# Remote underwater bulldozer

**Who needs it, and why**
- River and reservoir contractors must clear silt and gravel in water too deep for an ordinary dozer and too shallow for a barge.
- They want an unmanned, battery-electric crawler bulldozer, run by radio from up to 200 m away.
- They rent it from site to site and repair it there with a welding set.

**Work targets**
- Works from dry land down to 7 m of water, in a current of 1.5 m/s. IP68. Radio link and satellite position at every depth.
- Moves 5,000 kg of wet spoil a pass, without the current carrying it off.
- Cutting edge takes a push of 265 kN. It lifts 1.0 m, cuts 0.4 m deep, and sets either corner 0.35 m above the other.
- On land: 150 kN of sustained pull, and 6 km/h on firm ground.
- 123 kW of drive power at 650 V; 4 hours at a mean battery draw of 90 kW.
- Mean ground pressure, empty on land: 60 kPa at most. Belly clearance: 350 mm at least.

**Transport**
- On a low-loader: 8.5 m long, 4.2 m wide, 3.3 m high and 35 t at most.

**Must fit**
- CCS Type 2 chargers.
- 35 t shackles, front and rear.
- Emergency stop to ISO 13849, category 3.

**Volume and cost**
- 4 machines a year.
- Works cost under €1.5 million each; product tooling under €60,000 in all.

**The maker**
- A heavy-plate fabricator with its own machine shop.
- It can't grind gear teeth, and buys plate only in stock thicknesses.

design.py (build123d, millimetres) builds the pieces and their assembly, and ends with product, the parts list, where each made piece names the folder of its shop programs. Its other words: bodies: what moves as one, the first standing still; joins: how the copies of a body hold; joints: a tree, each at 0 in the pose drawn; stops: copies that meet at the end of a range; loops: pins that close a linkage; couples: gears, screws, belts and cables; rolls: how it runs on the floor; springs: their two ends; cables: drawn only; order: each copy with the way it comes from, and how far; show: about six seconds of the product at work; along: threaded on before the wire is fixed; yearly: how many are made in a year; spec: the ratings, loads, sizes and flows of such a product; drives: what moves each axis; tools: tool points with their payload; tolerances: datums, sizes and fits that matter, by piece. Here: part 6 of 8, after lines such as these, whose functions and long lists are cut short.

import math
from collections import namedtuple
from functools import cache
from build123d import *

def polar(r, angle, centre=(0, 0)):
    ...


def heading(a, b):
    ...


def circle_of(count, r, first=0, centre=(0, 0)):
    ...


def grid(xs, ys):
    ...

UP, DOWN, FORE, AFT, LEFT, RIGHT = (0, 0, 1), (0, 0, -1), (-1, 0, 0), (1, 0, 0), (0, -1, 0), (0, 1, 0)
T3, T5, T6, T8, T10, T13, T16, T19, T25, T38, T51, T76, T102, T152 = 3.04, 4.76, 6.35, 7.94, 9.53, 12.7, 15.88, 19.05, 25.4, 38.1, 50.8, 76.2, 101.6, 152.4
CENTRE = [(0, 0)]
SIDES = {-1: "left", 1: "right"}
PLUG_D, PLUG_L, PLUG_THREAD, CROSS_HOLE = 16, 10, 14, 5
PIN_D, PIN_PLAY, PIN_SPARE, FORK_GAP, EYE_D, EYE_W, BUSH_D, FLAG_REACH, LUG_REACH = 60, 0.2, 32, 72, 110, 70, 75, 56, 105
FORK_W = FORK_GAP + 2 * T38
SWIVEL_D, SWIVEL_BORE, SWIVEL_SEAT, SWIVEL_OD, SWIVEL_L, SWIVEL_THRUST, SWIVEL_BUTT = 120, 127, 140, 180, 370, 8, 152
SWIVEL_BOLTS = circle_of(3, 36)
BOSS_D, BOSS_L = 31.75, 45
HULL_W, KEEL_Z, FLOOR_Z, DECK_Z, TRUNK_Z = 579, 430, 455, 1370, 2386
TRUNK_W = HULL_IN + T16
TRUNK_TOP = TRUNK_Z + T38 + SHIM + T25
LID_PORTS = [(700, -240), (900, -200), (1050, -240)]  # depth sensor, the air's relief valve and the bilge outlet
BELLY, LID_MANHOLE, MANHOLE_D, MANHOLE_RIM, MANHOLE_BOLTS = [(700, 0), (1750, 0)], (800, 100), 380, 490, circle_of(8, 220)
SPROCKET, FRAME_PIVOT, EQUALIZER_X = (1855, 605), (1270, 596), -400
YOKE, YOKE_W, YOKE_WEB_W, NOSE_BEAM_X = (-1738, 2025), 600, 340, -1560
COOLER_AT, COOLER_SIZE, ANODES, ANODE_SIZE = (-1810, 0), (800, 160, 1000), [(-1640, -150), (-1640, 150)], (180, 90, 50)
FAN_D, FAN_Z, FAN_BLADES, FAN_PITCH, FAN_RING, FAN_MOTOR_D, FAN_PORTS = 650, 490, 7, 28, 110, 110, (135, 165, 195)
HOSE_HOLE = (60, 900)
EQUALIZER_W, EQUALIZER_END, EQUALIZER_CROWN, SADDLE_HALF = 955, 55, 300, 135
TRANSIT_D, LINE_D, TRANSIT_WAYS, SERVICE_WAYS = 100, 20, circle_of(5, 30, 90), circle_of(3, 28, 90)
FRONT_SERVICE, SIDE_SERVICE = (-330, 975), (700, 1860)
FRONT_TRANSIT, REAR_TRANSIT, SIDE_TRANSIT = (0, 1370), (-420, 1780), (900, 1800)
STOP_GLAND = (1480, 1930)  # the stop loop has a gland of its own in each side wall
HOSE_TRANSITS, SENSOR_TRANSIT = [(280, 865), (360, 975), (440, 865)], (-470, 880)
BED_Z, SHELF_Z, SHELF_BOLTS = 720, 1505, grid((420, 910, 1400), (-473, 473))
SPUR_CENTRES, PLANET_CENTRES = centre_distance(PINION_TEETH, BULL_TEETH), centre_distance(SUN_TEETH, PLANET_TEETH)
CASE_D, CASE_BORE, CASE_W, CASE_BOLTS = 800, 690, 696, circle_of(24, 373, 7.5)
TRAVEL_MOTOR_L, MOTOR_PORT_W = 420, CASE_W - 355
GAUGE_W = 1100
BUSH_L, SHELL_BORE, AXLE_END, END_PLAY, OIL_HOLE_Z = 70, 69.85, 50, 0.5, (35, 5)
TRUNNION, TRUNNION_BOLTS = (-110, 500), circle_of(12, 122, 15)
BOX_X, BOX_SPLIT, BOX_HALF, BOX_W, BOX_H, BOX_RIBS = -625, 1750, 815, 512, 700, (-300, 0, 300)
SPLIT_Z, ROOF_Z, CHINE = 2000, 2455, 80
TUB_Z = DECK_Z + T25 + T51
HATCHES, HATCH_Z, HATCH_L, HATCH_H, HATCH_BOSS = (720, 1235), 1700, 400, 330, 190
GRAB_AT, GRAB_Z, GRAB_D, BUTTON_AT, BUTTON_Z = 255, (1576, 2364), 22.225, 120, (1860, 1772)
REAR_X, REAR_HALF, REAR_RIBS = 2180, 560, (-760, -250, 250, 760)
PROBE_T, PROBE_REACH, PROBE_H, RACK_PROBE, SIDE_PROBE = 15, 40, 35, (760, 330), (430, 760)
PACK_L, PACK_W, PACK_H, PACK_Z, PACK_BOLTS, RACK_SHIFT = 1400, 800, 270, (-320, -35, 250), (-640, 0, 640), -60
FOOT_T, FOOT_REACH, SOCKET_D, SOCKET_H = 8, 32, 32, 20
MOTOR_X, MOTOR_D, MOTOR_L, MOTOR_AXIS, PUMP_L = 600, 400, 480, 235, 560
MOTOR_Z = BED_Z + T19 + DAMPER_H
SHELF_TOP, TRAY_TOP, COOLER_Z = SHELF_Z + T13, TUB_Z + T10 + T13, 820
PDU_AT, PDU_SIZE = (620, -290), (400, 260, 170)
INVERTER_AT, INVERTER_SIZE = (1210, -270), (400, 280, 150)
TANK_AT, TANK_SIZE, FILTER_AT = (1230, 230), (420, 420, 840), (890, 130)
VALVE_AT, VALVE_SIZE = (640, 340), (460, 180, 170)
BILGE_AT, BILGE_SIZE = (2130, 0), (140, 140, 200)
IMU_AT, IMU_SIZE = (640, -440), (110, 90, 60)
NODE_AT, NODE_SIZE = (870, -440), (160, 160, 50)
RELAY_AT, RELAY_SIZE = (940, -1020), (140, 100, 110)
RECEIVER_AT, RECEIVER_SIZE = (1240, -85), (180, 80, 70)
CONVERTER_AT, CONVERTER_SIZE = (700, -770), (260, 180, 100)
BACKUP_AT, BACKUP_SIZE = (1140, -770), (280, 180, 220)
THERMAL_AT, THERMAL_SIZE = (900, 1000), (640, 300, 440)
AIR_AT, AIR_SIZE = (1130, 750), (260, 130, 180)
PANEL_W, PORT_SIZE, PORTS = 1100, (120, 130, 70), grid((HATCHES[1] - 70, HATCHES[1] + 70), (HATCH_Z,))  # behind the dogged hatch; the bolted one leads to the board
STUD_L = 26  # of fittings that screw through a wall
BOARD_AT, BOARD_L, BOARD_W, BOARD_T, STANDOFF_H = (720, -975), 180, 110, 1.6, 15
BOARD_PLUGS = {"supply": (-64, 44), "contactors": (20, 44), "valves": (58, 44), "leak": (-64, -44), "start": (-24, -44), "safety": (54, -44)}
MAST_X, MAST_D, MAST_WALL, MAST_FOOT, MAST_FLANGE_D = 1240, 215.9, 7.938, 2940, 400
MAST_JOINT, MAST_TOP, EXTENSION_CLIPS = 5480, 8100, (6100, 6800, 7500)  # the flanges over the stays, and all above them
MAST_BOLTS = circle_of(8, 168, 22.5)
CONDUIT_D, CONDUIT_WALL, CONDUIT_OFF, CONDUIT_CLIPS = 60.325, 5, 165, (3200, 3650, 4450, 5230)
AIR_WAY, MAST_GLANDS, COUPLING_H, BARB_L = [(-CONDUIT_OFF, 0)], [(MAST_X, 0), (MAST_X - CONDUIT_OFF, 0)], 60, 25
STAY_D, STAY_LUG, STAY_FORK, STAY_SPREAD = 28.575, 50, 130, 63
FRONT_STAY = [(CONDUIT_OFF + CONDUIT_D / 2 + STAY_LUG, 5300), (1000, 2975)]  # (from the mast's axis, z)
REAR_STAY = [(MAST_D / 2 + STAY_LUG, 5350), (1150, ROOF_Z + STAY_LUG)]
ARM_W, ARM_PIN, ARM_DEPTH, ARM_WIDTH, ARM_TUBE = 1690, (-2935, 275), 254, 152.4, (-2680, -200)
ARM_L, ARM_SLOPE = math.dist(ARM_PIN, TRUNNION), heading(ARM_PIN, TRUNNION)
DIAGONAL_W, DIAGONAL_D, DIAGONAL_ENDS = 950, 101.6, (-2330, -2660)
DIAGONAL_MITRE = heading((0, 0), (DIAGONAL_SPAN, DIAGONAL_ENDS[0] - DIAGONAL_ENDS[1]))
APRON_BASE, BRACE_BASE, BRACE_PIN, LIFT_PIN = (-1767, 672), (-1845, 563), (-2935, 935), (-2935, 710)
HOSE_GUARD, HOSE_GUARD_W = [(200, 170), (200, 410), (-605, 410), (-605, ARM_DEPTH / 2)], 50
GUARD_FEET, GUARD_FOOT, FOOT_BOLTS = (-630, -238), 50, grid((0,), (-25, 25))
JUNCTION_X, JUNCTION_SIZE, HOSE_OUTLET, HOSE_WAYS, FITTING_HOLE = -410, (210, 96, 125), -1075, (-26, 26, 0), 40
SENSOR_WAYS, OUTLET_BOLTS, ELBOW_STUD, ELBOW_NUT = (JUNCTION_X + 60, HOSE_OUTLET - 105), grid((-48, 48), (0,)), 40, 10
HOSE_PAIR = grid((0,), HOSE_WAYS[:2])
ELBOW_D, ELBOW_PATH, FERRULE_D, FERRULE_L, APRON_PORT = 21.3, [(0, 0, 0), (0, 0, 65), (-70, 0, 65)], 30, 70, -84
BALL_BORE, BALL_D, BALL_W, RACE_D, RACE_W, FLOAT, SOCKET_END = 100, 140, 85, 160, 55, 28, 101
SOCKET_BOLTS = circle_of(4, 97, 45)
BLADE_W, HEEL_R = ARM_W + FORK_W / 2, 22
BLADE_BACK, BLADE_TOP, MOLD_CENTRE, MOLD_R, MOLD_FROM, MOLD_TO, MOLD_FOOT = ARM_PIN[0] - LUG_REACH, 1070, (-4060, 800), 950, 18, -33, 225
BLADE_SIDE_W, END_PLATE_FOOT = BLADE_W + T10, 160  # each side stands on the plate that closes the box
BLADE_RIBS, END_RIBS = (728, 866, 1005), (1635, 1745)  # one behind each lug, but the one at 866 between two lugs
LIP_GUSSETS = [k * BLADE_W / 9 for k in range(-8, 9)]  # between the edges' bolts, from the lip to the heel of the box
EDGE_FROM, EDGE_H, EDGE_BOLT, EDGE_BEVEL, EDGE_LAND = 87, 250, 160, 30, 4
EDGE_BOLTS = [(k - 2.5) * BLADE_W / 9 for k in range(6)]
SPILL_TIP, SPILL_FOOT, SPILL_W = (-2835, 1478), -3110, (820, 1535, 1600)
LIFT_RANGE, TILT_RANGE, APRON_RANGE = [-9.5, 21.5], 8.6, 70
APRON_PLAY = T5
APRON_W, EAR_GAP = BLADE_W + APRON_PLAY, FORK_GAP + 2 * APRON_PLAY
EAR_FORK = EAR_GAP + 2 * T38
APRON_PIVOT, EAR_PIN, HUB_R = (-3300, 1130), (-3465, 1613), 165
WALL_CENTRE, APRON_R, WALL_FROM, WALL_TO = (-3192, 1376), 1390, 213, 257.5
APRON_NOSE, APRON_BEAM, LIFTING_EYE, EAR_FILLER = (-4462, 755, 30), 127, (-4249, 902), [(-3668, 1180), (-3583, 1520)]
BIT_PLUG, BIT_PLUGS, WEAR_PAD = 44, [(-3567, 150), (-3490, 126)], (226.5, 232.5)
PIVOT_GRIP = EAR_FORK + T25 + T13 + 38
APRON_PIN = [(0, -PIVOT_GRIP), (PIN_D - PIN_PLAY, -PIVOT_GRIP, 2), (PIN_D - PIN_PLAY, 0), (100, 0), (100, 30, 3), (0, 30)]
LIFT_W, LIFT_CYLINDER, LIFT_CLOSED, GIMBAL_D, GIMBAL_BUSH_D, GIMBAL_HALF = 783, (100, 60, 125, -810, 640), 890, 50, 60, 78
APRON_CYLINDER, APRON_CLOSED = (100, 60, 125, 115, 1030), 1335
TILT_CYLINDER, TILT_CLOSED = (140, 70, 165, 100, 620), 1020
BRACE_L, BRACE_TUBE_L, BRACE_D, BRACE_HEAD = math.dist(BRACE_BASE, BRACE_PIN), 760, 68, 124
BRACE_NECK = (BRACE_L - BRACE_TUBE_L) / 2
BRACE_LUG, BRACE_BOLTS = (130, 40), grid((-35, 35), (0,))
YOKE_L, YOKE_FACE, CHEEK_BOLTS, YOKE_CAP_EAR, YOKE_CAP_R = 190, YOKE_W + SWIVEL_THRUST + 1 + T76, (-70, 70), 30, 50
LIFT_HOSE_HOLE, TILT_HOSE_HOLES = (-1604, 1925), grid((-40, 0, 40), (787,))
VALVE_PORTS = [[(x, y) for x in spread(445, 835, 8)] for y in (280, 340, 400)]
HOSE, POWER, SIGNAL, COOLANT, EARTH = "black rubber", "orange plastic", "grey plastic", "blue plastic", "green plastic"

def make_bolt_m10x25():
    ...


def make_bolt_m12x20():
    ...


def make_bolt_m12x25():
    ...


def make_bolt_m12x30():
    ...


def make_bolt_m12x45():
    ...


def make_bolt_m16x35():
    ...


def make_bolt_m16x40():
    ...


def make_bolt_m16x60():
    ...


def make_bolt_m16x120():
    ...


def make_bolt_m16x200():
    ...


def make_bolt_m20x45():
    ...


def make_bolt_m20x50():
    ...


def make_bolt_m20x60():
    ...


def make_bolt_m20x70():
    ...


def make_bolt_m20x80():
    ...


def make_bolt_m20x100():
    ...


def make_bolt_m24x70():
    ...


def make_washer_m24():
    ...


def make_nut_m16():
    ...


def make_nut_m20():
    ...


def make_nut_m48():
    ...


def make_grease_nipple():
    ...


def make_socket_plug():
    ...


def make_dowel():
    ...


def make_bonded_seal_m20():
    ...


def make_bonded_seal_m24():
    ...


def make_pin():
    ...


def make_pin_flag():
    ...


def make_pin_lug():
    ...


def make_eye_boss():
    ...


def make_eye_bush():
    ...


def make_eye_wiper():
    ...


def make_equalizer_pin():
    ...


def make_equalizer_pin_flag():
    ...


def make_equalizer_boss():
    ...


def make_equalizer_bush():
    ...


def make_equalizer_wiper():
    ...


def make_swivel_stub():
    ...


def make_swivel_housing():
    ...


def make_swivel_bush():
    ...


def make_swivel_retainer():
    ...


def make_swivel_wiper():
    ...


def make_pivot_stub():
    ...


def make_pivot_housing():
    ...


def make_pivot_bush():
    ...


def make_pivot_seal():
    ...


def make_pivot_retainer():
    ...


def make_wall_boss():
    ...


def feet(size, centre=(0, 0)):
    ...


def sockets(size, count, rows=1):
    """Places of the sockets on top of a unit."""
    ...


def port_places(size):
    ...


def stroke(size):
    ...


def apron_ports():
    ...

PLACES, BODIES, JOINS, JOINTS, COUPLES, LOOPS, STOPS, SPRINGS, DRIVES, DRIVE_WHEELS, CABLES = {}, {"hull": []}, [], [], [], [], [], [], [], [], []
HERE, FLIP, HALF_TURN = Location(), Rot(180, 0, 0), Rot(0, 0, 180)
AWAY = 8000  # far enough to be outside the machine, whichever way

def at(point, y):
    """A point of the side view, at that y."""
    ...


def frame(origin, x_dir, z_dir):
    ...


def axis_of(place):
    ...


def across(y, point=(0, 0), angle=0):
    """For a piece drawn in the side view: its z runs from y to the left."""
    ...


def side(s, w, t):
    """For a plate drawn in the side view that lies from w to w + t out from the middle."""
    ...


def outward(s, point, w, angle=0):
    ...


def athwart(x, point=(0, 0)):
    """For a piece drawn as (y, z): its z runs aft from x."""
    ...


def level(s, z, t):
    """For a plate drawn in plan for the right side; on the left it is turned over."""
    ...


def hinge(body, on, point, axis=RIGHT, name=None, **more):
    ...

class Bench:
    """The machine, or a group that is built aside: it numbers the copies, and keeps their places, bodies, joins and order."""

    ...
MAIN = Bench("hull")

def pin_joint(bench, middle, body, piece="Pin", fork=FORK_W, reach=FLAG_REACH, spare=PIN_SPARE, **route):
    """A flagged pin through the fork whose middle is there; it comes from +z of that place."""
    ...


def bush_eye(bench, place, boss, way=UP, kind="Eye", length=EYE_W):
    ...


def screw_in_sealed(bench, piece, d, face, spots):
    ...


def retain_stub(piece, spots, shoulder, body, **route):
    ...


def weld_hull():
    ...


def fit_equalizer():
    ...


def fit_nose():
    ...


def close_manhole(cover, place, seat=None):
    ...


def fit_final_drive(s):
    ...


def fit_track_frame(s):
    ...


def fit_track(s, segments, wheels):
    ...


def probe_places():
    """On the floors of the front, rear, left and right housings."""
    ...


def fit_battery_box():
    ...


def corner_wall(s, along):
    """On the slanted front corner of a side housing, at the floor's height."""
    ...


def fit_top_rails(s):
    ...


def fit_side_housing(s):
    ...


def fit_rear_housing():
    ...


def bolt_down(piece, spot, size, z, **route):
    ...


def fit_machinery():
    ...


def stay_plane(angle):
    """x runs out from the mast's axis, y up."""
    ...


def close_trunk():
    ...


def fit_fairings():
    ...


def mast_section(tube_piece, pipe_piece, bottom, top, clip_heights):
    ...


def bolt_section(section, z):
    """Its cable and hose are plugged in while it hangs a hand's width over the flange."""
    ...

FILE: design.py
def raise_mast():
    mast, pipe, conduit = mast_section("Mast", "Air pipe", MAST_FOOT, MAST_JOINT, CONDUIT_CLIPS)
    stays = [("Front stay", stay_plane(180), FRONT_STAY, conduit), *[("Rear stay", stay_plane(s * STAY_SPREAD), REAR_STAY, pipe) for s in SIDES]]
    for _, plane, ends, holder in stays:
        mast.seen_from(plane).put("Stay lug", Pos(*ends[0], -T19 / 2), AFT, weld=holder)
    bolt_section(mast, MAST_FOOT)
    bolt_section(mast_section("Mast extension", "Air pipe extension", MAST_JOINT, MAST_TOP, EXTENSION_CLIPS)[0], MAST_JOINT)
    cap = Bench("hull", Pos(MAST_X, 0, MAST_TOP))
    cap.put("Mast cap", HERE)
    screw_in_sealed(cap, "Antenna head", 24, Pos(0, 0, T25), CENTRE)
    screw_in_sealed(cap, "Snorkel valve", 20, Pos(0, 0, T25), AIR_WAY)
    MAIN.take(cap)
    MAIN.bolts("Bolt M20x50", Pos(MAST_X, 0, MAST_TOP), MAST_BOLTS, T25)
    for piece, plane, ends, _ in stays:
        span, way = math.dist(*ends), heading(*ends)
        rigging = Bench("hull", plane * Pos(ends[0]) * Rot(0, 0, way))
        rigging.put(piece, athwart((span - round(span)) / 2 + STAY_FORK))
        rigging.put("Stay fork", HERE, FORE)
        rigging.put("Stay fork", Pos(span, 0, 0) * HALF_TURN, AFT)
        view = MAIN.seen_from(plane)
        view.take(rigging, (*polar(1, way + 90), 0))
        view.bolts("Bolt M16x60", HERE, ends, 19, then=AFT, first=70)
        view.bolts("Nut M16", FLIP, [(r, -z) for r, z in ends], 19, then=AFT, first=40)


def aimed(y, start, end):
    return across(y, start, heading(start, end))


def way_of(start, end):
    return at(polar(1, heading(start, end)), 0)

def plumb_arm(arm, beam, out):
    def on_top(x):
        return frame((x, ARM_DEPTH / 2, 0), AFT, RIGHT)

    arm.put("Small grommet", on_top(SENSOR_WAYS[1]), RIGHT, press=beam)
    junction = Bench(arm.body, arm.origin * on_top(JUNCTION_X))
    junction.put("Hose junction", HERE)
    junction.bolts("Hose ferrule", FLIP, HOSE_PAIR, 0)
    arm.take(junction, RIGHT)
    arm.bolts("Bolt M12x20", on_top(JUNCTION_X), feet(JUNCTION_SIZE), FOOT_T)
    outlet = Bench(arm.body, arm.origin * on_top(HOSE_OUTLET))
    outlet.put("Elbow plate", HERE)
    outlet.bolts("Hose elbow", HERE, HOSE_PAIR, T10)
    outlet.bolts("Elbow nut", FLIP, HOSE_PAIR, 0)
    outlet.bolts("Hose union", FLIP, HOSE_PAIR, ELBOW_STUD - T10 - PLUG_THREAD)
    arm.take(outlet, RIGHT)
    arm.bolts("Bolt M12x25", on_top(HOSE_OUTLET), OUTLET_BOLTS, T10)
    guard = Bench(arm.body, arm.origin)
    band = guard.put("Hose guard band", HERE)
    cheeks = [guard.put("Hose guard side", Pos(0, 0, z), RIGHT, weld=band) for z in (-HOSE_GUARD_W - T6, HOSE_GUARD_W)]
    for x, holders in zip(GUARD_FEET, (band, cheeks)):
        guard.put("Hose guard foot", on_top(x), LEFT, weld=holders)
    arm.take(guard, RIGHT)
    arm.bolts("Bolt M12x25", on_top(GUARD_FEET[0]), FOOT_BOLTS, T13)
    arm.bolts("Bolt M12x25", on_top(GUARD_FEET[1]), FOOT_BOLTS, T13, path=[(0, 60, 0), (-40, 0, 0), Vector(out) * AWAY])


def hang_arm(s):
    """The left arm and the blade are one stiff frame; the right arm hinges on the blade, which tilts it."""
    body, out = "blade" if s < 0 else "right arm", (0, 0, -s)
    arm = Bench(body, across(s * ARM_W, TRUNNION, ARM_SLOPE))
    beam = arm.put("Arm tube", athwart(ARM_TUBE[0]))
    front = arm.put("Arm end plate", athwart(ARM_TUBE[0] - T19), FORE, weld=beam)
    back = arm.put("Arm end plate", athwart(ARM_TUBE[1]), AFT, weld=beam)
    web = arm.put("Socket web", Pos(0, 0, -T76 / 2), AFT, weld=back)
    hand = HERE if s < 0 else FLIP
    socket = arm.put("Arm socket", hand, AFT, weld=web)
    inboard, along = s * (ARM_W - DIAGONAL_W), polar(1, 90 + DIAGONAL_MITRE)
    strut = arm.put("Diagonal", frame((DIAGONAL_ENDS[0], 0, s * ARM_WIDTH / 2), (-along[1], 0, s * along[0]), (along[0], 0, s * along[1])), (0, 0, s), weld=beam)
    brace = arm.put("Diagonal web", frame((0, s * T25 / 2, s * ARM_WIDTH / 2), AFT, (0, -s, 0)), RIGHT, weld=[beam, strut])
    eyes = [(arm.put("Arm eye", Pos(-ARM_L, 0, -T51 / 2), FORE, weld=front), 0), (arm.put("Diagonal eye", Pos(-ARM_L, 0, inboard - T51 / 2), (0, 0, s), weld=[strut, brace]), inboard)]
    bosses = [(arm.put("Eye boss", place := Pos(-ARM_L, 0, z - EYE_W / 2), (0, 0, s if z else -s), weld=holder), place, (0, 0, s if z else -s)) for holder, z in eyes]
    for z in (-FORK_W / 2, FORK_GAP / 2):
        arm.put("Arm bracket", Pos(0, 0, z), RIGHT, weld=beam)
    arm.put("Arm doubler", Pos(0, 0, -s * (ARM_WIDTH + T10) / 2 - T10 / 2), out, weld=beam)
    for boss, place, way in bosses:
        bush_eye(arm, place, boss, way)
    plumb_arm(arm, beam, out)
    ball_body = "left frame" if s < 0 else "right ball"
    race, ball = arm.unit([("Trunnion race", HERE, body), ("Trunnion ball", HERE, ball_body)], out)
    JOINS.append([race, socket, "press"])
    bush_eye(arm.seen_from(arm.origin, ball_body), Pos(0, 0, -BALL_W / 2), ball, out, "Trunnion", BALL_W)
    MAIN.take(arm, (0, s, 0))
    end, carrier = MAIN.seen_from(arm.origin * hand, body), f"{SIDES[s]} frame"
    if s < 0:
        end.put("Ball spacer", Pos(0, 0, BALL_W / 2), body=carrier)
    end.put("End washer", Pos(0, 0, BALL_W / 2 + FLOAT), body=carrier)
    end.bolts("Bolt M20x45", HERE, CENTRE, BALL_W / 2 + FLOAT + T13, carrier)
    end.put("Race spacer", Pos(0, 0, RACE_W / 2))
    end.put("Socket cover", Pos(0, 0, SOCKET_END))
    end.bolts("Bolt M12x30", HERE, SOCKET_BOLTS, SOCKET_END + T13)


def hang_blade():
    blade = Bench("blade")
    backs, boards, bosses = [], {}, []
    for s in SIDES:
        backs.append(blade.put("Blade back half", across(s * BLADE_W / 2), (0, s, 0), weld=backs))
    blade.put("Blade rib", across(T25 / 2), RIGHT, weld=backs)
    for s, back in zip(SIDES, backs):
        for w in BLADE_RIBS:
            blade.put("Blade rib", across(s * w + T25 / 2), (0, s, 0), weld=back)
        boards[s] = blade.put("Moldboard half", across(s * BLADE_W / 2), (0, s, 0), weld=[back, *boards.values()])
        for w in END_RIBS:
            blade.put("Blade rib", across(s * w + T25 / 2), (0, s, 0), weld=[back, boards[s]])
    for y in LIP_GUSSETS:
        blade.put("Lip gusset", across(y + T25 / 2), DOWN, weld=[backs[y > 0], boards[1 if y > 0 else -1]])
    for s, back in zip(SIDES, backs):
        for point, w in ((ARM_PIN, ARM_W), (ARM_PIN, DIAGONAL_W), (BRACE_PIN, ARM_W), (LIFT_PIN, LIFT_W)):
            for offset in (FORK_W / 2, -FORK_GAP / 2):
                blade.put("Pin lug", across(s * w + offset, point), AFT, weld=back)
        lug = blade.put("Pivot lug", across(s * ARM_W + T51 / 2), FORE, weld=boards[s])
        place = across(s * ARM_W + EYE_W / 2, APRON_PIVOT)
        bosses.append((blade.put("Eye boss", place, (0, s, 0), weld=lug), place, (0, s, 0)))
        end = blade.put("Blade end plate", side(s, BLADE_W, T10), (0, s, 0), weld=[boards[s], back])
        cheek = blade.put("Blade side", side(s, BLADE_SIDE_W, T25), (0, s, 0), weld=end)
        blade.put("Heel strip", side(s, BLADE_SIDE_W + T25, T13), (0, s, 0), weld=cheek)
        blade.put("Side strip", side(s, BLADE_SIDE_W + T25, T6), (0, s, 0), weld=cheek)
        gusset = blade.put("Spill gusset", across(s * (SPILL_W[1] - 15) + T13 / 2), weld=back)
        slope = way_of((SPILL_FOOT, BLADE_TOP), SPILL_TIP)
        blade.put("Spill guard", frame((SPILL_FOOT, 0, BLADE_TOP), slope, (-slope[2], 0, slope[0])) * level(s, 0, T13), weld=[gusset, back])
    for boss, place, way in bosses:
        bush_eye(blade, place, boss, way)
    down, ahead = at(polar(1, MOLD_TO - 90), 0), at(polar(-1, MOLD_TO), 0)
    for k in (-1, 0, 1):
        edge = frame(at(polar(EDGE_FROM, MOLD_TO - 90, polar(MOLD_R, MOLD_TO, MOLD_CENTRE)), k * 2 * BLADE_W / 3), down, ahead)
        blade.put("Cutting edge", edge, ahead)
        blade.bolts("Plough bolt", edge, grid((EDGE_BOLT - EDGE_FROM,), EDGE_BOLTS), T25)
        blade.bolts("Nut M20", edge * FLIP, grid((EDGE_BOLT - EDGE_FROM,), EDGE_BOLTS), T19)
    MAIN.take(blade, FORE)
    for s in SIDES:
        pin_joint(MAIN, outward(s, ARM_PIN, ARM_W, 180), "blade")
        for point, w in ((ARM_PIN, DIAGONAL_W), (LIFT_PIN, LIFT_W)):
            pin_joint(MAIN, outward(-s, point, -w, 180), "blade", then=(0.2, 0, 1), first=330)


def fit_cylinder(name, pieces, y, base, end, on, to, size, closed):
    """A cylinder that swings in the side view's plane, between two pins."""
    parts = MAIN.unit([(pieces[0], aimed(y, base, end), f"{name} barrel"), (pieces[1], aimed(y, base, end) * Pos(math.dist(base, end), 0), f"{name} rod")], (0.4, 0, 1))
    hinge(f"{name} barrel", on, at(base, y))
    slide_rod(name, y, base, end, size, closed)
    LOOPS.append({"between": [f"{name} rod", to], "at": at(end, y), "axis": RIGHT})
    return parts


def slide_rod(name, y, base, end, size, closed, **more):
    inward = round(closed - math.dist(base, end), 2)
    JOINTS.append({"name": f"{name} rod", "type": "slide", "on": f"{name} barrel", "moves": f"{name} rod", "at": at(polar(size[4], heading(base, end), base), y),
                   "axis": way_of(base, end), "range": [inward, inward + stroke(size)], **more})


def fit_braces():
    brace = Bench("blade", aimed(-ARM_W, BRACE_BASE, BRACE_PIN))
    pipe = brace.put("Brace tube", athwart(BRACE_NECK))
    ends = [(HERE, FORE), (Pos(BRACE_L, 0) * HALF_TURN, AFT)]
    shanks = [brace.put("Brace shank", end * athwart(0), way, weld=pipe) for end, way in ends]
    lug = Pos(BRACE_NECK + 10 + BRACE_LUG[0] / 2, -(DIAGONAL_D + BRACE_LUG[1]) / 2, -T25 / 2)
    brace.put("Brace lug", lug, LEFT, weld=pipe)
    brace.bolts("Bolt M12x30", lug, BRACE_BOLTS, T25)
    for shank, (end, _) in zip(shanks, ends):
        bush_eye(brace, end * Pos(0, 0, -EYE_W / 2), shank)
    MAIN.take(brace, (0.4, 0, 1))
    tilt = fit_cylinder("tilt", ("Tilt barrel", "Tilt rod"), ARM_W, BRACE_PIN, BRACE_BASE, "blade", "right arm", TILT_CYLINDER, TILT_CLOSED)
    for s, arm in zip(SIDES, ("blade", "right arm")):
        pin_joint(MAIN, outward(s, BRACE_PIN, ARM_W, 180), "blade")
        pin_joint(MAIN, outward(s, BRACE_BASE, ARM_W, ARM_SLOPE - 10), arm)
    return tilt


def hang_apron():
    apron = Bench("apron")
    left = apron.put("Apron wall half", across(-APRON_W / 2))
    walls = [left, apron.put("Apron wall half", across(APRON_W / 2), RIGHT, weld=left)]
    rim = across(0, polar(APRON_R - 8, WALL_FROM, WALL_CENTRE), WALL_FROM + 180)
    beam = apron.put("Apron beam", rim * Pos(APRON_BEAM / 2 - 19, APRON_BEAM / 2, -APRON_W), weld=walls)
    apron.put("Apron spill plate", rim * frame((APRON_BEAM - 60, APRON_BEAM, 0), AFT, RIGHT), weld=beam)
    for s, wall in zip(SIDES, walls):
        out = (0, s, 0)
        cheek = apron.put("Apron side", side(s, APRON_W, T25), out, weld=[wall, beam])
        outer = apron.put("Apron ear", side(s, APRON_W - T38, T38) * Pos(APRON_PIVOT), weld=cheek)
        filler = apron.put("Ear filler", across(s * ARM_W, EAR_FILLER[0], heading(*EAR_FILLER)) * Rot(90, 0, 0), weld=outer)
        apron.put("Apron ear", side(s, APRON_W - EAR_FORK, T38) * Pos(APRON_PIVOT), weld=filler)
        doubler = apron.put("Apron doubler", side(s, APRON_W + T25, T13), out, weld=cheek)
        apron.put("Pivot cone", outward(s, APRON_PIVOT, APRON_W + T25 + T13), out, weld=doubler)
        apron.put("Lifting eye", side(s, APRON_W + T25 + T13, T19) * Pos(LIFTING_EYE) * Rot(0, 0, 24), out, weld=doubler)
        liner = apron.put("Apron liner", side(s, APRON_W + T25, T5), out, weld=cheek)
        bit = apron.put("Side bit", side(s, APRON_W + T25 + T5, T19), out, weld=liner)
        for spot in BIT_PLUGS:
            apron.put("Bit plug", outward(s, spot, APRON_W + T25 + T5), out, weld=[liner, bit])
        apron.put("Ear rib", side(s, APRON_W, T13), out, weld=outer)
        apron.put("Wall pad", side(s, APRON_W - T51, T51), FORE, weld=wall)
        apron.put("Wear pad", side(s, APRON_W + T25, T10), out, weld=cheek)
    MAIN.take(apron, (-1, 0, 0.2))
    for end in (HERE, FLIP):  # each washer floats on the pin, between an ear and the blade's eye
        MAIN.put("Apron thrust washer", across(-ARM_W, APRON_PIVOT) * end * Pos(0, 0, EYE_W / 2 + END_PLAY), body="apron")
    # Each apron cylinder has its own valve section and stroke sensor: as the blade tilts, the controller runs the right one by -142 to +132, and the apron stays put.
    # At full tilt one way the right cylinder closes at 57 degrees, and the controller stops the apron there.
    hinge("apron", "blade", at(APRON_PIVOT, -ARM_W), range=[0, APRON_RANGE], after={"left lift rod": 0, "tilt": 0})
    for s, arm in zip(SIDES, ("blade", "right arm")):
        inner = outward(s, APRON_PIVOT, APRON_W - EAR_FORK)
        MAIN.put("Apron pin", inner * Pos(0, 0, PIVOT_GRIP), (0, s, 0), body="apron")
        MAIN.put("Grease nipple", inner * Pos(0, 0, PIVOT_GRIP + APRON_PIN[-1][1]), (0, s, 0), body="apron")
        MAIN.put("End washer", inner * FLIP, (0, -s, 0), body="apron", then=UP)
        MAIN.bolts("Bolt M20x45", inner * FLIP, CENTRE, T13, "apron", then=UP)
        parts = fit_cylinder(f"{SIDES[s]} apron", ("Apron barrel", "Apron rod"), s * ARM_W, APRON_BASE, EAR_PIN, arm, "apron", APRON_CYLINDER, APRON_CLOSED)
        pin_joint(MAIN, outward(s, APRON_BASE, ARM_W, ARM_SLOPE - 60), arm)
        pin_joint(MAIN, outward(s, EAR_PIN, ARM_W, -90), "apron", fork=EAR_FORK, spare=PIN_SPARE - 2 * APRON_PLAY)
        for spot in apron_ports():
            MAIN.seen_from(aimed(s * ARM_W, APRON_BASE, EAR_PIN), f"{SIDES[s]} apron barrel").put("Hose ferrule", frame(spot, UP, FORE), FORE, then=LEFT, first=30)
    return parts


def cheek_places(s):
    """On the trunnions of a lift cylinder: y runs outward, z away from the barrel."""
    return [aimed(s * LIFT_W, YOKE, LIFT_PIN) * frame((0, way * GIMBAL_HALF, 0), (s * way, 0, 0), (0, way, 0)) for way in SIDES]


def fit_yoke(s):
    yoke = Bench(f"{SIDES[s]} yoke", outward(s, YOKE, YOKE_W + SWIVEL_THRUST, heading(YOKE, LIFT_PIN)))
    stub = yoke.put("Swivel stub", FLIP)
    base = yoke.put("Yoke base", Pos(0, 0, 1), weld=stub)
    for place in cheek_places(s):
        yoke.seen_from(place).put("Yoke cheek", HERE, RIGHT, weld=base)
    MAIN.take(yoke, (0, s, 0))
    retain_stub("Swivel retainer", SWIVEL_BOLTS, yoke.origin * FLIP, yoke.body, then=UP)
    hinge(yoke.body, "hull", at(YOKE, s * (YOKE_W - SWIVEL_L / 2)))


def fit_lift_cylinder(s):
    name, y = f"{SIDES[s]} lift", s * LIFT_W
    place = aimed(y, YOKE, LIFT_PIN)
    end = place * Pos(math.dist(YOKE, LIFT_PIN), 0)
    cylinder = Bench(f"{SIDES[s]} yoke")
    parts = cylinder.unit([("Lift barrel", place, f"{name} barrel"), ("Lift rod", end, f"{name} rod"), ("Lift rod ball", end, "blade")])
    bushes = [cylinder.put("Gimbal bush", seat, axis_of(seat), then=(0, s, 0), first=45) for seat in cheek_places(s)]
    MAIN.take(cylinder, (0, s, 0))
    for seat, bush in zip(cheek_places(s), bushes):
        fork = MAIN.seen_from(seat * HALF_TURN, cylinder.body)
        cap = fork.put("Yoke cap", HERE, LEFT)
        fork.bolts("Bolt M20x70", Rot(90, 0, 0), grid(CHEEK_BOLTS, (T51 / 2,)), YOKE_CAP_EAR)
        JOINS.append([bush, cap, "clamp"])
    hinge(f"{name} barrel", f"{SIDES[s]} yoke", at(YOKE, y), at(polar(1, heading(YOKE, LIFT_PIN) + 90), 0))
    slide_rod(name, y, YOKE, LIFT_PIN, LIFT_CYLINDER, LIFT_CLOSED, after={"tilt": 0, "apron": 0})
    LOOPS.append({"type": "ball", "between": [f"{name} rod", "blade"], "at": at(LIFT_PIN, y), "axis": RIGHT})
    return parts[:2]


def lay(d, finish, *way, sweep=3.4):
    """A cable or hose through corners, which are rounded; a body's name in the way carries the corners after it."""
    body, corners = "hull", []
    for item in way:
        if isinstance(item, str):
            body = item
        else:
            corners.append((body, Vector(item)))
    legs = [b - a for (_, a), (_, b) in zip(corners, corners[1:])]
    turns = [0, *[math.tan(math.radians(a.get_angle(b)) / 2) for a, b in zip(legs, legs[1:])], 0]
    through = [(*corners[0], legs[0])]
    for k, (body, corner) in enumerate(corners[1:-1], 1):
        r = min(sweep * d / min(1, turns[k] + 0.01), *[(legs[n].length - 1) / (turns[n] + turns[n + 1]) for n in (k - 1, k)])
        through += [(body, corner + leg.normalized() * (s * r * turns[k]), leg) for s, leg in zip(SIDES, legs[k - 1:])]
    through.append((*corners[-1], legs[-1]))
    CABLES.append({"d": d, "finish": finish, "through": [[body, [round(v, 1) for v in point], [round(v, 4) for v in leg.normalized()]] for body, point, leg in through]})


def seen(place, *points):
    return [(place * Pos(point)).position for point in points]


def socket(spot, size, floor, count, rows, k, rise):
    """From a unit's socket straight up."""
    x, y = sockets(size, count, rows)[k]
    return [(spot[0] + x, spot[1] + y, floor + size[2] + SOCKET_H + up) for up in (0, rise)]


def pdu(k, rise):
    return socket(PDU_AT, PDU_SIZE, SHELF_TOP, 6, 2, k, rise)


def inverter(k, rise):
    return socket(INVERTER_AT, INVERTER_SIZE, SHELF_TOP, 3, 2, k, rise)


def bus(k, rise):
    return socket(VALVE_AT, VALVE_SIZE, SHELF_TOP, 6, 2, k, rise)


def node(k, rise):
    return socket(NODE_AT, NODE_SIZE, BED_Z + T19, 3, 2, k, rise)


def receiver(k, z):
    """From a socket of the stop receiver straight up to that z."""
    (x, y, top), _ = socket(RECEIVER_AT, RECEIVER_SIZE, SHELF_TOP, 4, 1, k, 0)
    return [(x, y, top), (x, y, z)]


def probe(housing, z):
    """From a leak probe straight up to that z."""
    top, = seen(probe_places()[housing], (PROBE_REACH, 0, BOSS_L + PROBE_H))
    return [top, (top.X, top.Y, z)]


def port(row, column, z):
    return [(*VALVE_PORTS[row][column], height) for height in (SHELF_TOP, z)]


def lengthwise(spot, k, *xs):
    """Along one way of a transit in a cross wall."""
    u, v = (SERVICE_WAYS if spot == FRONT_SERVICE else TRANSIT_WAYS)[k]
    return [(x, spot[0] + u, spot[1] + v) for x in xs]


def sideways(k, *ys):
    return [(SIDE_TRANSIT[0] + TRANSIT_WAYS[k][0], y, SIDE_TRANSIT[1] + TRANSIT_WAYS[k][1]) for y in ys]


def service(k, *ys):
    return [(SIDE_SERVICE[0] + SERVICE_WAYS[k][0], y, SIDE_SERVICE[1] + SERVICE_WAYS[k][1]) for y in ys]


def racks():
    return Pos(BOX_X + RACK_SHIFT, 0, BOX_SPLIT), Pos(REAR_X, -RACK_SHIFT, SPLIT_Z) * Rot(0, 0, -90)


def wire_batteries():
    """Each rack has five lines: its bus, plus, coolant in, coolant out and minus. They loop on from pack to pack."""
    front, rear = racks()
    face, fore, aft = PACK_L / 2 + SOCKET_H, [], []
    for k, (v, finish) in enumerate(zip((0, -200, -100, 100, 200), (SIGNAL, POWER, COOLANT, COOLANT, POWER))):
        for rack, (low, high) in grid((front, rear), list(zip(PACK_Z, PACK_Z[1:]))):
            lay(LINE_D, finish, *seen(rack, (face, v, low + 60), (face + 85, v, low + 60), (face + 85, v, high - 60), (face, v, high - 60)))
        lead = 33 + 0.15 * abs(v)
        inlet = seen(front, (face + lead, v, PACK_Z[0] - 60), (face, v, PACK_Z[0] - 60))
        fore.append([*lengthwise(FRONT_TRANSIT, k, 420 + 25 * k, BOX_X + BOX_HALF - 25 - lead), *inlet])
        inlet = seen(rear, (face + 220 + v / 4, v, PACK_Z[0] - 60), (face, v, PACK_Z[0] - 60))
        before, (x, y, z) = lengthwise(REAR_TRANSIT, k, 1440, 1726 + v / 16)
        aft.append([before, (x, y, z), (x, inlet[0].Y, z), *inlet])
    for housing, rack in (("front", front), ("rear", rear)):
        last = seen(rack, (face + 85, 0, PACK_Z[2] + 60), (face, 0, PACK_Z[2] + 60))
        lay(8, SIGNAL, *probe(housing, last[0].Z), *last)
    lay(LINE_D, SIGNAL, *bus(0, 130), (420, 0, 1840), *fore[0])
    lay(LINE_D, SIGNAL, *bus(10, 330), (900, -420, 2040), *aft[0])
    lay(LINE_D, POWER, *pdu(1, 100), (445, -30, 1810), *fore[1])
    lay(LINE_D, POWER, *pdu(3, 100), (520, 30, 1810), *fore[4])
    lay(LINE_D, POWER, *pdu(0, 230), (1100, -480, 1940), *aft[1])
    lay(LINE_D, POWER, *pdu(2, 200), (1100, -380, 1910), *aft[4])
    lay(LINE_D, COOLANT, *fore[2][::-1], (470, 130, 1600), (870, 100, 1776), *sideways(2, 460, 850))
    lay(LINE_D, COOLANT, *fore[3][::-1], (900, -60, 1400), (900, -60, 1756), (1460, -60, 1756), *aft[3])
    lay(LINE_D, COOLANT, *aft[2][::-1], (975, -460, 1720), (975, 200, 1720), *sideways(3, 460, 850))


def wire_machinery():
    top, ceiling = MOTOR_Z + MOTOR_AXIS + 230, TRUNK_TOP - T25
    lay(LINE_D, POWER, *pdu(9, 160), *inverter(1, 180)[::-1])
    lay(LINE_D, POWER, *pdu(11, 130), *inverter(0, 150)[::-1])
    lay(32, POWER, *inverter(3, 260), (700, -20, 1950), (700, -20, top))  # three phases and earth
    lay(10, SIGNAL, *inverter(5, 320), (620, -20, 2010), (620, -20, top))  # resolver and thermistor
    lay(10, SIGNAL, *pdu(7, 400), *inverter(2, 420)[::-1])  # bus and safe torque off
    lay(10, SIGNAL, *bus(2, 80), (560, 150, 1790), (560, 150, 1450), (640, -440, 1450), socket(IMU_AT, IMU_SIZE, BED_Z + T19, 1, 1, 0, 0)[0])
    lay(10, SIGNAL, *bus(1, 500), (*LID_PORTS[0], 2300), (*LID_PORTS[0], ceiling))
    lay(12, SIGNAL, *bus(3, 450), (900, -40, 2200), *receiver(0, 2200)[::-1])
    lay(12, SIGNAL, *receiver(1, 2150), (MAST_X, 0, 2250), (MAST_X, 0, MAST_FOOT - STUD_L - BARB_L))
    for foot, head in ((MAST_FOOT, MAST_JOINT - STUD_L - BARB_L), (MAST_JOINT, MAST_TOP)):
        slack = [(MAST_X, y, foot + 150 * k) for k, y in enumerate((0, 75, -75, 75, -75, 0), 1)]
        lay(12, SIGNAL, (MAST_X, 0, foot + COUPLING_H), *slack, (MAST_X, 0, head))
    lay(10, SIGNAL, *bus(11, 60), (915, 160, 1680), (915, 160, 1460), (920, -380, 1440), node(5, 0)[0])
    lay(10, SIGNAL, *socket(VALVE_AT, VALVE_SIZE, SHELF_TOP, 1, 1, 0, 350), *socket(PDU_AT, PDU_SIZE, SHELF_TOP, 1, 1, 0, 350)[::-1])  # 24 V for the distribution unit
    lay(10, SIGNAL, *bus(4, 80), (620, 130, 1790), (620, 130, 1320), (1500, 0, 1300), *socket(BILGE_AT, BILGE_SIZE, FLOOR_Z + T25, 2, 1, 0, 500)[::-1])
    lay(LINE_D, HOSE, *socket(BILGE_AT, BILGE_SIZE, FLOOR_Z + T25, 2, 1, 1, 600), (1512, -40, 1300), (1512, -40, 2310), (*LID_PORTS[2], 2310), (*LID_PORTS[2], ceiling))
    for s, k in zip(SIDES, (6, 8)):  # speed pickups
        x = bus(k, 0)[0][0]
        lay(10, SIGNAL, *bus(k, 80), (x, 160, 1790), (x, 160, 1340), (1500, s * 200, 1260), *[(SPROCKET[0], s * MOTOR_PORT_W, SPROCKET[1] + SPUR_CENTRES + up) for up in (300, 85)])
    lay(LINE_D, POWER, *pdu(5, 380), (900, 200, 2090), *sideways(0, 440, 740), (900, 740, 2060), *socket(THERMAL_AT, THERMAL_SIZE, TRAY_TOP, 1, 1, 0, 130)[::-1])
    lay(LINE_D, SIGNAL, *bus(5, 100), *sideways(1, 420, 850))
    lay(10, SIGNAL, (1220, 1000, 1800), (1300, 1000, 1800), *socket(AIR_AT, AIR_SIZE, TRAY_TOP, 2, 1, 1, 130)[::-1])
    lay(8, SIGNAL, *probe("right", 1650), (500, 1000, 1650), (THERMAL_AT[0] - THERMAL_SIZE[0] / 2, 1000, 1650))


def pipe_services():
    """Air runs from the snorkel through the compressor into the hull; the warm coolant loop through inverter, motor and the flooded cooler."""
    for foot, head in ((MAST_FOOT, MAST_JOINT - STUD_L), (MAST_JOINT, MAST_TOP)):  # each snakes in its pipe with 120 to spare, and is drawn straight
        lay(12, HOSE, *[(MAST_X - CONDUIT_OFF, 0, z) for z in (head - BARB_L, foot + COUPLING_H)])
    lay(12, HOSE, *[(MAST_X - CONDUIT_OFF, 0, z) for z in (MAST_FOOT - STUD_L - BARB_L, 2150)], (960, 0, 2050), *sideways(4, 300, 750), *socket(AIR_AT, AIR_SIZE, TRAY_TOP, 2, 1, 0, 140)[::-1])
    lay(12, HOSE, (AIR_AT[0] - AIR_SIZE[0] / 2, AIR_AT[1], 1600), (SIDE_SERVICE[0], AIR_AT[1], 1600), *service(0, AIR_AT[1], TRUNK_W - 25))
    face, cooler, axis = INVERTER_AT[0] - INVERTER_SIZE[0] / 2, COOLER_AT[0] + COOLER_SIZE[1] / 2, MOTOR_Z + MOTOR_AXIS
    out, back = [[*lengthwise(FRONT_SERVICE, k, 400, 20), *[(x, FRONT_SERVICE[0] + SERVICE_WAYS[k][0], 935) for x in (-120, cooler)]] for k in (2, 1)]
    lay(LINE_D, COOLANT, *service(1, 850, 100), (900, -200, 1610), (face, -200, 1610))
    lay(LINE_D, COOLANT, (face, -340, 1570), (900, -340, 1570), (860, -90, 1570), (800, -90, 1300), (800, -90, axis + 179))
    lay(LINE_D, COOLANT, (MOTOR_X, -MOTOR_D / 2, axis), (MOTOR_X, out[0][1], axis), *out)
    lay(LINE_D, COOLANT, *back[::-1], (400, back[0][1], 1290), (760, 120, 1290), (760, 120, 1846), *service(2, 400, 850))


def bond():
    """Earth straps across the dampers and the painted feet; the distribution unit is bolted to the hull."""
    nose, cheek = PDU_AT[0] - PDU_SIZE[0] / 2, PDU_AT[1] - PDU_SIZE[1] / 2
    y = FRONT_SERVICE[0]
    lay(10, EARTH, (nose, y, 1600), (325, y, 1600), *lengthwise(FRONT_SERVICE, 0, 325, 130), (130, y, BOX_SPLIT - BOX_H))
    x = service(2, 0)[0][0]
    lay(10, EARTH, (x, cheek, 1620), (x, -480, 1620), *service(2, -480, -700), (x, -700, TRAY_TOP + CONVERTER_SIZE[2]))
    for x, y in ((900, -920), (900, 920), (REAR_X + 100, 0)):
        lay(10, EARTH, (x, y, DECK_Z + T25), (x, y, TUB_Z))
    for rack, half in zip(racks(), (BOX_W, REAR_HALF)):
        lay(10, EARTH, *seen(rack, (525, PACK_W / 2 + T10, -120), (525, 455, -120), (525, 455, -220), (525, half - T10, -220)))


def wire_controller():
    def plug(name, rise):
        return seen(Pos(*BOARD_AT, TRAY_TOP + STANDOFF_H + BOARD_T), (*BOARD_PLUGS[name], 0), (*BOARD_PLUGS[name], rise))

    def converter(k, rise):
        return socket(CONVERTER_AT, CONVERTER_SIZE, TRAY_TOP, 2, 1, k, rise)

    def backup(k, rise):
        return socket(BACKUP_AT, BACKUP_SIZE, TRAY_TOP, 2, 1, k, rise)

    def relay(k, rise):
        return socket(RELAY_AT, RELAY_SIZE, TRAY_TOP, 3, 1, k, rise)

    def button(s, z):
        return seen(corner_wall(s, BUTTON_AT), (0, z, -110), (0, z, 2 - STUD_L))

    def isolator(k, reach):
        return [at(circle_of(3, 25, 30, PORTS[0])[k], -PANEL_W + y) for y in (0, reach)]

    for k, way, offset in ((10, 3, -15), (8, 4, 15)):
        x, z = PORTS[1][0] + offset, sideways(way, 0)[0][2]
        lay(LINE_D, POWER, *pdu(k, z - pdu(k, 0)[0][2]), *sideways(way, -450, -920), (x, -930, HATCH_Z), (x, -PANEL_W, HATCH_Z))
    x = service(1, 0)[0][0]
    lay(16, SIGNAL, (x, PDU_AT[1] - PDU_SIZE[1] / 2, 1620), (x, -485, 1620), *service(1, -485, -980), *[(PORTS[1][0], y, HATCH_Z + 28) for y in (-990, -PANEL_W)])  # charge pilot and earth
    lay(LINE_D, POWER, *pdu(6, 70), *sideways(2, -470, -740), *converter(0, 190)[::-1])
    lay(LINE_D, SIGNAL, *converter(1, 290), *backup(0, 170)[::-1])  # 2 x 16 mm2
    lay(16, SIGNAL, *backup(1, 110), (1190, -1020, 1818), *isolator(0, 80)[::-1])  # 2 x 10 mm2, and so on to the distributor
    lay(16, SIGNAL, *isolator(1, 80), (1140, -1020, 1950), (700, -850, 1950), *service(0, -740, -440), (680, 200, 2000), *bus(7, 290)[::-1])
    lay(8, SIGNAL, *isolator(2, 150), *plug("supply", 190)[::-1])
    lay(LINE_D, SIGNAL, *plug("contactors", 325), *sideways(1, -800, -480), *pdu(4, 105)[::-1])
    lay(LINE_D, SIGNAL, *plug("valves", 345), *sideways(0, -860, -440), (800, -100, 2150), *bus(9, 440)[::-1])
    lay(10, SIGNAL, *plug("safety", 170), *relay(0, 57)[::-1])
    lay(8, SIGNAL, *probe("left", 1620), *plug("leak", 135)[::-1])
    for lead, z in zip((relay(1, 130), plug("start", 200)), BUTTON_Z):
        lay(8, SIGNAL, *lead, *button(-1, z))
    x, z = STOP_GLAND
    lay(12, SIGNAL, *receiver(2, z), (x, -300, z), (x, -880, z), *relay(2, 280)[::-1])
    lay(12, SIGNAL, *receiver(3, z), (x, -40, z), (x, 700, z), (500, 700, z), *button(1, BUTTON_Z[0]))

def pipe_hull():
    axis, motor_z = MOTOR_Z + MOTOR_AXIS, SPROCKET[1] + SPUR_CENTRES
    lay(100, HOSE, (1235, 270, SHELF_TOP), (1235, 270, axis + 110), (1235, 88, axis))  # suction
    lay(63, HOSE, *[(x, VALVE_AT[1], SHELF_TOP + 100) for x in (VALVE_AT[0] + VALVE_SIZE[0] / 2, TANK_AT[0] - TANK_SIZE[0] / 2)])  # return
    lay(16, HOSE, (1310, 0, axis + 125), (1310, 0, 1300), (1310, 160, 1400), (1310, 160, SHELF_TOP))  # case drain
    for column, x, z in ((7, 1000, 1290), (6, 1230, 1380)):
        lay(38, HOSE, (x, 0, axis + 125), (x, 0, z), *port(0, column, z)[::-1])
    for s, row in zip(SIDES, (1, 2)):  # a case drain, two lines and the brake release for each travel motor
        lay(16, HOSE, *[(SPROCKET[0], s * w, motor_z) for w in (CASE_W - TRAVEL_MOTOR_L, 180)], (1700, s * 200, 1120), *[(1350, 190 + 20 * s, z) for z in (1220, SHELF_TOP)])
        for d, column, up in ((38, 5, -50), (38, 6, 0), (12, 7, 50)):
            lay(d, HOSE, *port(row, column, motor_z + up), (1480, VALVE_PORTS[row][0][1], motor_z + up), (1640, s * MOTOR_PORT_W, motor_z + up), (SPROCKET[0] - 85, s * MOTOR_PORT_W, motor_z + up))
    cooler = COOLER_AT[0] + COOLER_SIZE[1] / 2
    lay(LINE_D, HOSE, *supply(1, 2, 100), (-60, 200, 920), (-1550, 0, 920), (cooler, 0, 920))
    for n, (d, row, k, x) in enumerate(zip((LINE_D, LINE_D, 10), range(3), (0, 0, 3), FAN_PORTS)):  # the fan motor's two lines and its drain
        y = 260 + 30 * n
        lay(d, HOSE, *supply(row, k, 150), (-60, y, 950), (cooler + x, y, 950), *[(cooler + x, v, COOLER_Z + FAN_Z) for v in (y, FAN_MOTOR_D / 2)])
    lay(LINE_D, HOSE, (cooler, 0, 1700), (-1600, 0, 1700), (-1560, 380, 1700), (-1540, 380, 940), (-1300, 240, 920), (-60, 240, 920), *lengthwise(HOSE_TRANSITS[1], 3, 100, 380), (480, 480, 1000), (1120, 480, 1100), (1120, 280, 1350), (1120, 280, SHELF_TOP))


def supply(row, k, x):
    """From the valve block through the bulkhead, forward to that x."""
    inside, outside = lengthwise(HOSE_TRANSITS[row], k, VALVE_PORTS[row][k][0], x)
    return [port(row, k, 0)[0], inside, outside]


def feed(row, ways, n, x):
    """Line n of a cylinder's three, forward to that x: two hoses from the valve block, then its stroke sensor's cable from the sensor node."""
    if n < 2:
        return supply(row, ways[n], x)
    inside, outside = lengthwise(SENSOR_TRANSIT, ways[n], 480, x)
    return [*node(ways[n], inside[2] - node(0, 0)[0][2]), inside, outside]


def pipe_cylinders():
    """Two hoses to each cylinder; the third line of a set is the cable of a stroke sensor."""
    sizes = (LINE_D, LINE_D, 10)
    for s, row, ways in ((-1, 0, (2, 3, 2)), (1, 1, (1, 4, 0))):
        cylinder = aimed(s * LIFT_W, YOKE, LIFT_PIN)
        for n, (d, (x, z)) in enumerate(zip(sizes, circle_of(3, 14, 30, LIFT_HOSE_HOLE))):
            y, v = s * (440 + 25 * n), (-20, 20, 0)[n]
            lay(d, HOSE, *feed(row, ways, n, 120), (-150, 300 + 25 * n, 850 + 30 * s), (-700, y, 880), (-1510, y, 880), (x, y, z), (x, s * 650, z),
                f"{SIDES[s]} lift barrel", *seen(cylinder, (-130, 360, s * 110 + v), (-380, 330, v), (-380, 105, v)), sweep=70 / d)
    for s, row, ways, body in ((-1, 0, (1, 4, 1), "blade"), (1, 2, (4, 0, 4), "right arm")):
        arm, cylinder, top = across(s * ARM_W, TRUNNION, ARM_SLOPE), aimed(s * ARM_W, APRON_BASE, EAR_PIN), ARM_DEPTH / 2
        near, far = port_places(APRON_CYLINDER)
        first, second = [(x - FERRULE_L, y, z) for x, y, z in apron_ports()]
        ends = ([(0, -125, -20), (80, APRON_PORT, 0), first], [(0, -130, 20), (near + 150, -130, 20), (far - 200, APRON_PORT, 0), second], [(0, -160, 0), (near, -160, 0), (near, -98, 0)])
        reach, high, low = ELBOW_PATH[-1][0], T10 + ELBOW_PATH[-1][2], T10 - ELBOW_STUD + PLUG_THREAD - FERRULE_L
        for n, (d, v, end, (x, z)) in enumerate(zip(sizes, HOSE_WAYS, ends, circle_of(3, 25, 210, HOSE_HOLE))):
            u, w = 105 + s * v, 225
            lay(d, HOSE, *feed(row, ways, n, x), (x, s * 600, z), (x, s * 1150, z + 40), (x + 120, s * 1380, z - 20),
                body, *seen(arm, (u, w, s * 150), (u, w, v), (JUNCTION_X + JUNCTION_SIZE[0] / 2, w, v)))
            (inlet, outlet), start, stop = ((JUNCTION_X, HOSE_OUTLET), -FERRULE_L, low) if v else (SENSOR_WAYS, 0, high)
            inside = seen(arm, (inlet, top + start, v), (inlet, -90, v), (outlet, -90, v), (outlet, top + stop, v))
            outside = [*seen(arm, *[(HOSE_OUTLET + reach - FERRULE_L - run, top + high, v) for run in (0, 130)]), f"{SIDES[s]} apron barrel", *seen(cylinder, *end)]
            for way in (inside, outside) if v else (inside + outside[1:],):  # each hose has an elbow where it leaves the arm
                lay(d, HOSE, body, *way)
    cylinder = aimed(ARM_W, BRACE_PIN, BRACE_BASE)
    near, far = port_places(TILT_CYLINDER)
    for n, (d, (y, z), (u, v, w)) in enumerate(zip(sizes, TILT_HOSE_HOLES, ((near, 100, 22), (far, 100, 22), (near, 0, TILT_CYLINDER[2] / 2)))):
        high = 950 - 25 * n
        lay(d, HOSE, *feed(2, (1, 2, 3), n, 120), (-300, 350 + y, z), (-1300, y, z), (-2120, y, z), (-2380, y - 350, 620),
            "blade", (BLADE_BACK + 14, -150, high), (BLADE_BACK + 14, 1250, high), "tilt barrel", *seen(cylinder, (u, v, 260), (u, v, w)))


def assemble():
    weld_hull()
    bolt_down("Bilge pump", BILGE_AT, BILGE_SIZE, FLOOR_Z + T25, path=[(0, 0, 400), (-1000, 0, 0), (0, 0, AWAY)])
    sprockets = {s: fit_final_drive(s) for s in SIDES}
    fit_equalizer()
    fit_nose()
    fit_machinery()
    for k, spot in enumerate(BELLY, 1):
        close_manhole("Belly cover", Pos(*spot, FLOOR_Z + T25) * FLIP, f"Belly ring-{k}")
    fit_battery_box()
    close_trunk()
    for s in SIDES:
        fit_side_housing(s)
    fit_rear_housing()
    for s, name in SIDES.items():
        fit_track(s, sprockets[s], fit_track_frame(s))
        hinge(f"{name} frame", "hull", at(FRAME_PIVOT, s * GAUGE_W))
        LOOPS.append({"type": "slot", "between": [f"{name} frame", "equalizer"], "at": (EQUALIZER_X, s * EQUALIZER_W, FRAME_PIVOT[1]), "axis": AFT, "along": RIGHT})
    for s in SIDES:
        fit_yoke(s)
    hinge("equalizer", "hull", (EQUALIZER_X, 0, FRAME_PIVOT[1]), AFT, range=[-2.6, 2.6], holds_by="load")
    fit_fairings()
    raise_mast()
    for s in SIDES:
        fit_top_rails(s)
        hang_arm(s)
    lift, _ = [fit_lift_cylinder(s) for s in SIDES]
    hang_blade()
    JOINTS.append({"name": "lift", "type": "ball", "on": "left frame", "moves": "blade", "at": at(TRUNNION, -ARM_W), "axis": RIGHT, "range": {"turn": LIFT_RANGE, "tilt": [-8, 8], "lean": [-8, 8]},
                   "after": {"tilt": 0, "apron": 0}})
    hinge("right arm", "blade", at(ARM_PIN, ARM_W), name="tilt", range=[-TILT_RANGE, TILT_RANGE], after={"left lift rod": -305, "apron": 0})
    JOINTS.append({"name": "right ball", "type": "slide", "on": "right frame", "moves": "right ball", "at": at(TRUNNION, ARM_W), "axis": RIGHT, "range": [0, FLOAT]})
    LOOPS.append({"type": "ball", "between": ["right arm", "right ball"], "at": at(TRUNNION, ARM_W), "axis": RIGHT})
    tilt, apron = fit_braces(), hang_apron()
    # At 210 and 250 bar: the two lift cylinders pull together, the tilt cylinder on its shortest arm of 0.6 m, two apron cylinders on 0.34 m.
    # The lift cylinders are teed together behind one pair of load-holding valves in the block, so oil crosses between them as the blade tilts.
    DRIVES.append({"joint": "left lift rod", "by": lift, "rated": 211000, "peak": 251000, "speed": 250, "brake": True})
    DRIVES.append({"joint": "tilt", "by": tilt, "rated": 144000, "peak": 171000, "speed": 8, "brake": True})
    DRIVES.append({"joint": "apron", "by": apron, "rated": 72000, "peak": 85000, "speed": 18, "brake": True})
    for run in (wire_batteries, wire_machinery, wire_controller, bond, pipe_services, pipe_hull, pipe_cylinders):
        run()


def from_the_hull_out(body="hull"):
    return [later for joint in JOINTS if joint["on"] == body for later in (joint, *from_the_hull_out(joint["moves"]))]


assemble()


def copies(piece, name):
    return [place * piece for place in PLACES[name]]


if __name__ == "__main__":
    assembly = Compound(children=[
        *copies(make_bolt_m10x25(), "Bolt M10x25"),  # Bolt M10x25
        *copies(make_bolt_m12x20(), "Bolt M12x20"),  # Bolt M12x20
        *copies(make_bolt_m12x25(), "Bolt M12x25"),  # Bolt M12x25
        *copies(make_bolt_m12x30(), "Bolt M12x30"),  # Bolt M12x30
        *copies(make_bolt_m12x45(), "Bolt M12x45"),  # Bolt M12x45
        *copies(make_bolt_m16x35(), "Bolt M16x35"),  # Bolt M16x35
        *copies(make_bolt_m16x40(), "Bolt M16x40"),  # Bolt M16x40
        *copies(make_bolt_m16x60(), "Bolt M16x60"),  # Bolt M16x60
        *copies(make_bolt_m16x120(), "Bolt M16x120"),  # Bolt M16x120
        *copies(make_bolt_m16x200(), "Bolt M16x200"),  # Bolt M16x200
        *copies(make_bolt_m20x45(), "Bolt M20x45"),  # Bolt M20x45
        *copies(make_bolt_m20x50(), "Bolt M20x50"),  # Bolt M20x50
        *copies(make_bolt_m20x60(), "Bolt M20x60"),  # Bolt M20x60
        *copies(make_bolt_m20x70(), "Bolt M20x70"),  # Bolt M20x70
        *copies(make_bolt_m20x80(), "Bolt M20x80"),  # Bolt M20x80
        *copies(make_bolt_m20x100(), "Bolt M20x100"),  # Bolt M20x100
        *copies(make_bolt_m24x70(), "Bolt M24x70"),  # Bolt M24x70
        *copies(make_washer_m24(), "Washer M24"),  # Washer M24
        *copies(make_nut_m16(), "Nut M16"),  # Nut M16
        *copies(make_nut_m20(), "Nut M20"),  # Nut M20
        *copies(make_nut_m48(), "Nut M48"),  # Nut M48
        *copies(make_grease_nipple(), "Grease nipple"),  # Grease nipple
        *copies(make_socket_plug(), "Socket plug"),  # Socket plug
        *copies(make_dowel(), "Dowel"),  # Dowel
        *copies(make_bonded_seal_m20(), "Bonded seal M20"),  # Bonded seal M20
        *copies(make_bonded_seal_m24(), "Bonded seal M24"),  # Bonded seal M24
        *copies(make_pin(), "Pin"),  # Pin
        *copies(make_pin_flag(), "Pin flag"),  # Pin flag
        *copies(make_pin_lug(), "Pin lug"),  # Pin lug
        *copies(make_eye_boss(), "Eye boss"),  # Eye boss
        *copies(make_eye_bush(), "Eye bush"),  # Eye bush
        *copies(make_eye_wiper(), "Eye wiper"),  # Eye wiper
        *copies(make_equalizer_pin(), "Equalizer pin"),  # Equalizer pin
        *copies(make_equalizer_pin_flag(), "Equalizer pin flag"),  # Equalizer pin flag
        *copies(make_equalizer_boss(), "Equalizer boss"),  # Equalizer boss
        *copies(make_equalizer_bush(), "Equalizer bush"),  # Equalizer bush
        *copies(make_equalizer_wiper(), "Equalizer wiper"),  # Equalizer wiper
        *copies(make_swivel_stub(), "Swivel stub"),  # Swivel stub
        *copies(make_swivel_housing(), "Swivel housing"),  # Swivel housing
        *copies(make_swivel_bush(), "Swivel bush"),  # Swivel bush
        *copies(make_swivel_retainer(), "Swivel retainer"),  # Swivel retainer
        *copies(make_swivel_wiper(), "Swivel wiper"),  # Swivel wiper
        *copies(make_pivot_stub(), "Pivot stub"),  # Pivot stub
        *copies(make_pivot_housing(), "Pivot housing"),  # Pivot housing
        *copies(make_pivot_bush(), "Pivot bush"),  # Pivot bush
        *copies(make_pivot_seal(), "Pivot seal"),  # Pivot seal
        *copies(make_pivot_retainer(), "Pivot retainer"),  # Pivot retainer
        *copies(make_wall_boss(), "Wall boss"),  # Wall boss
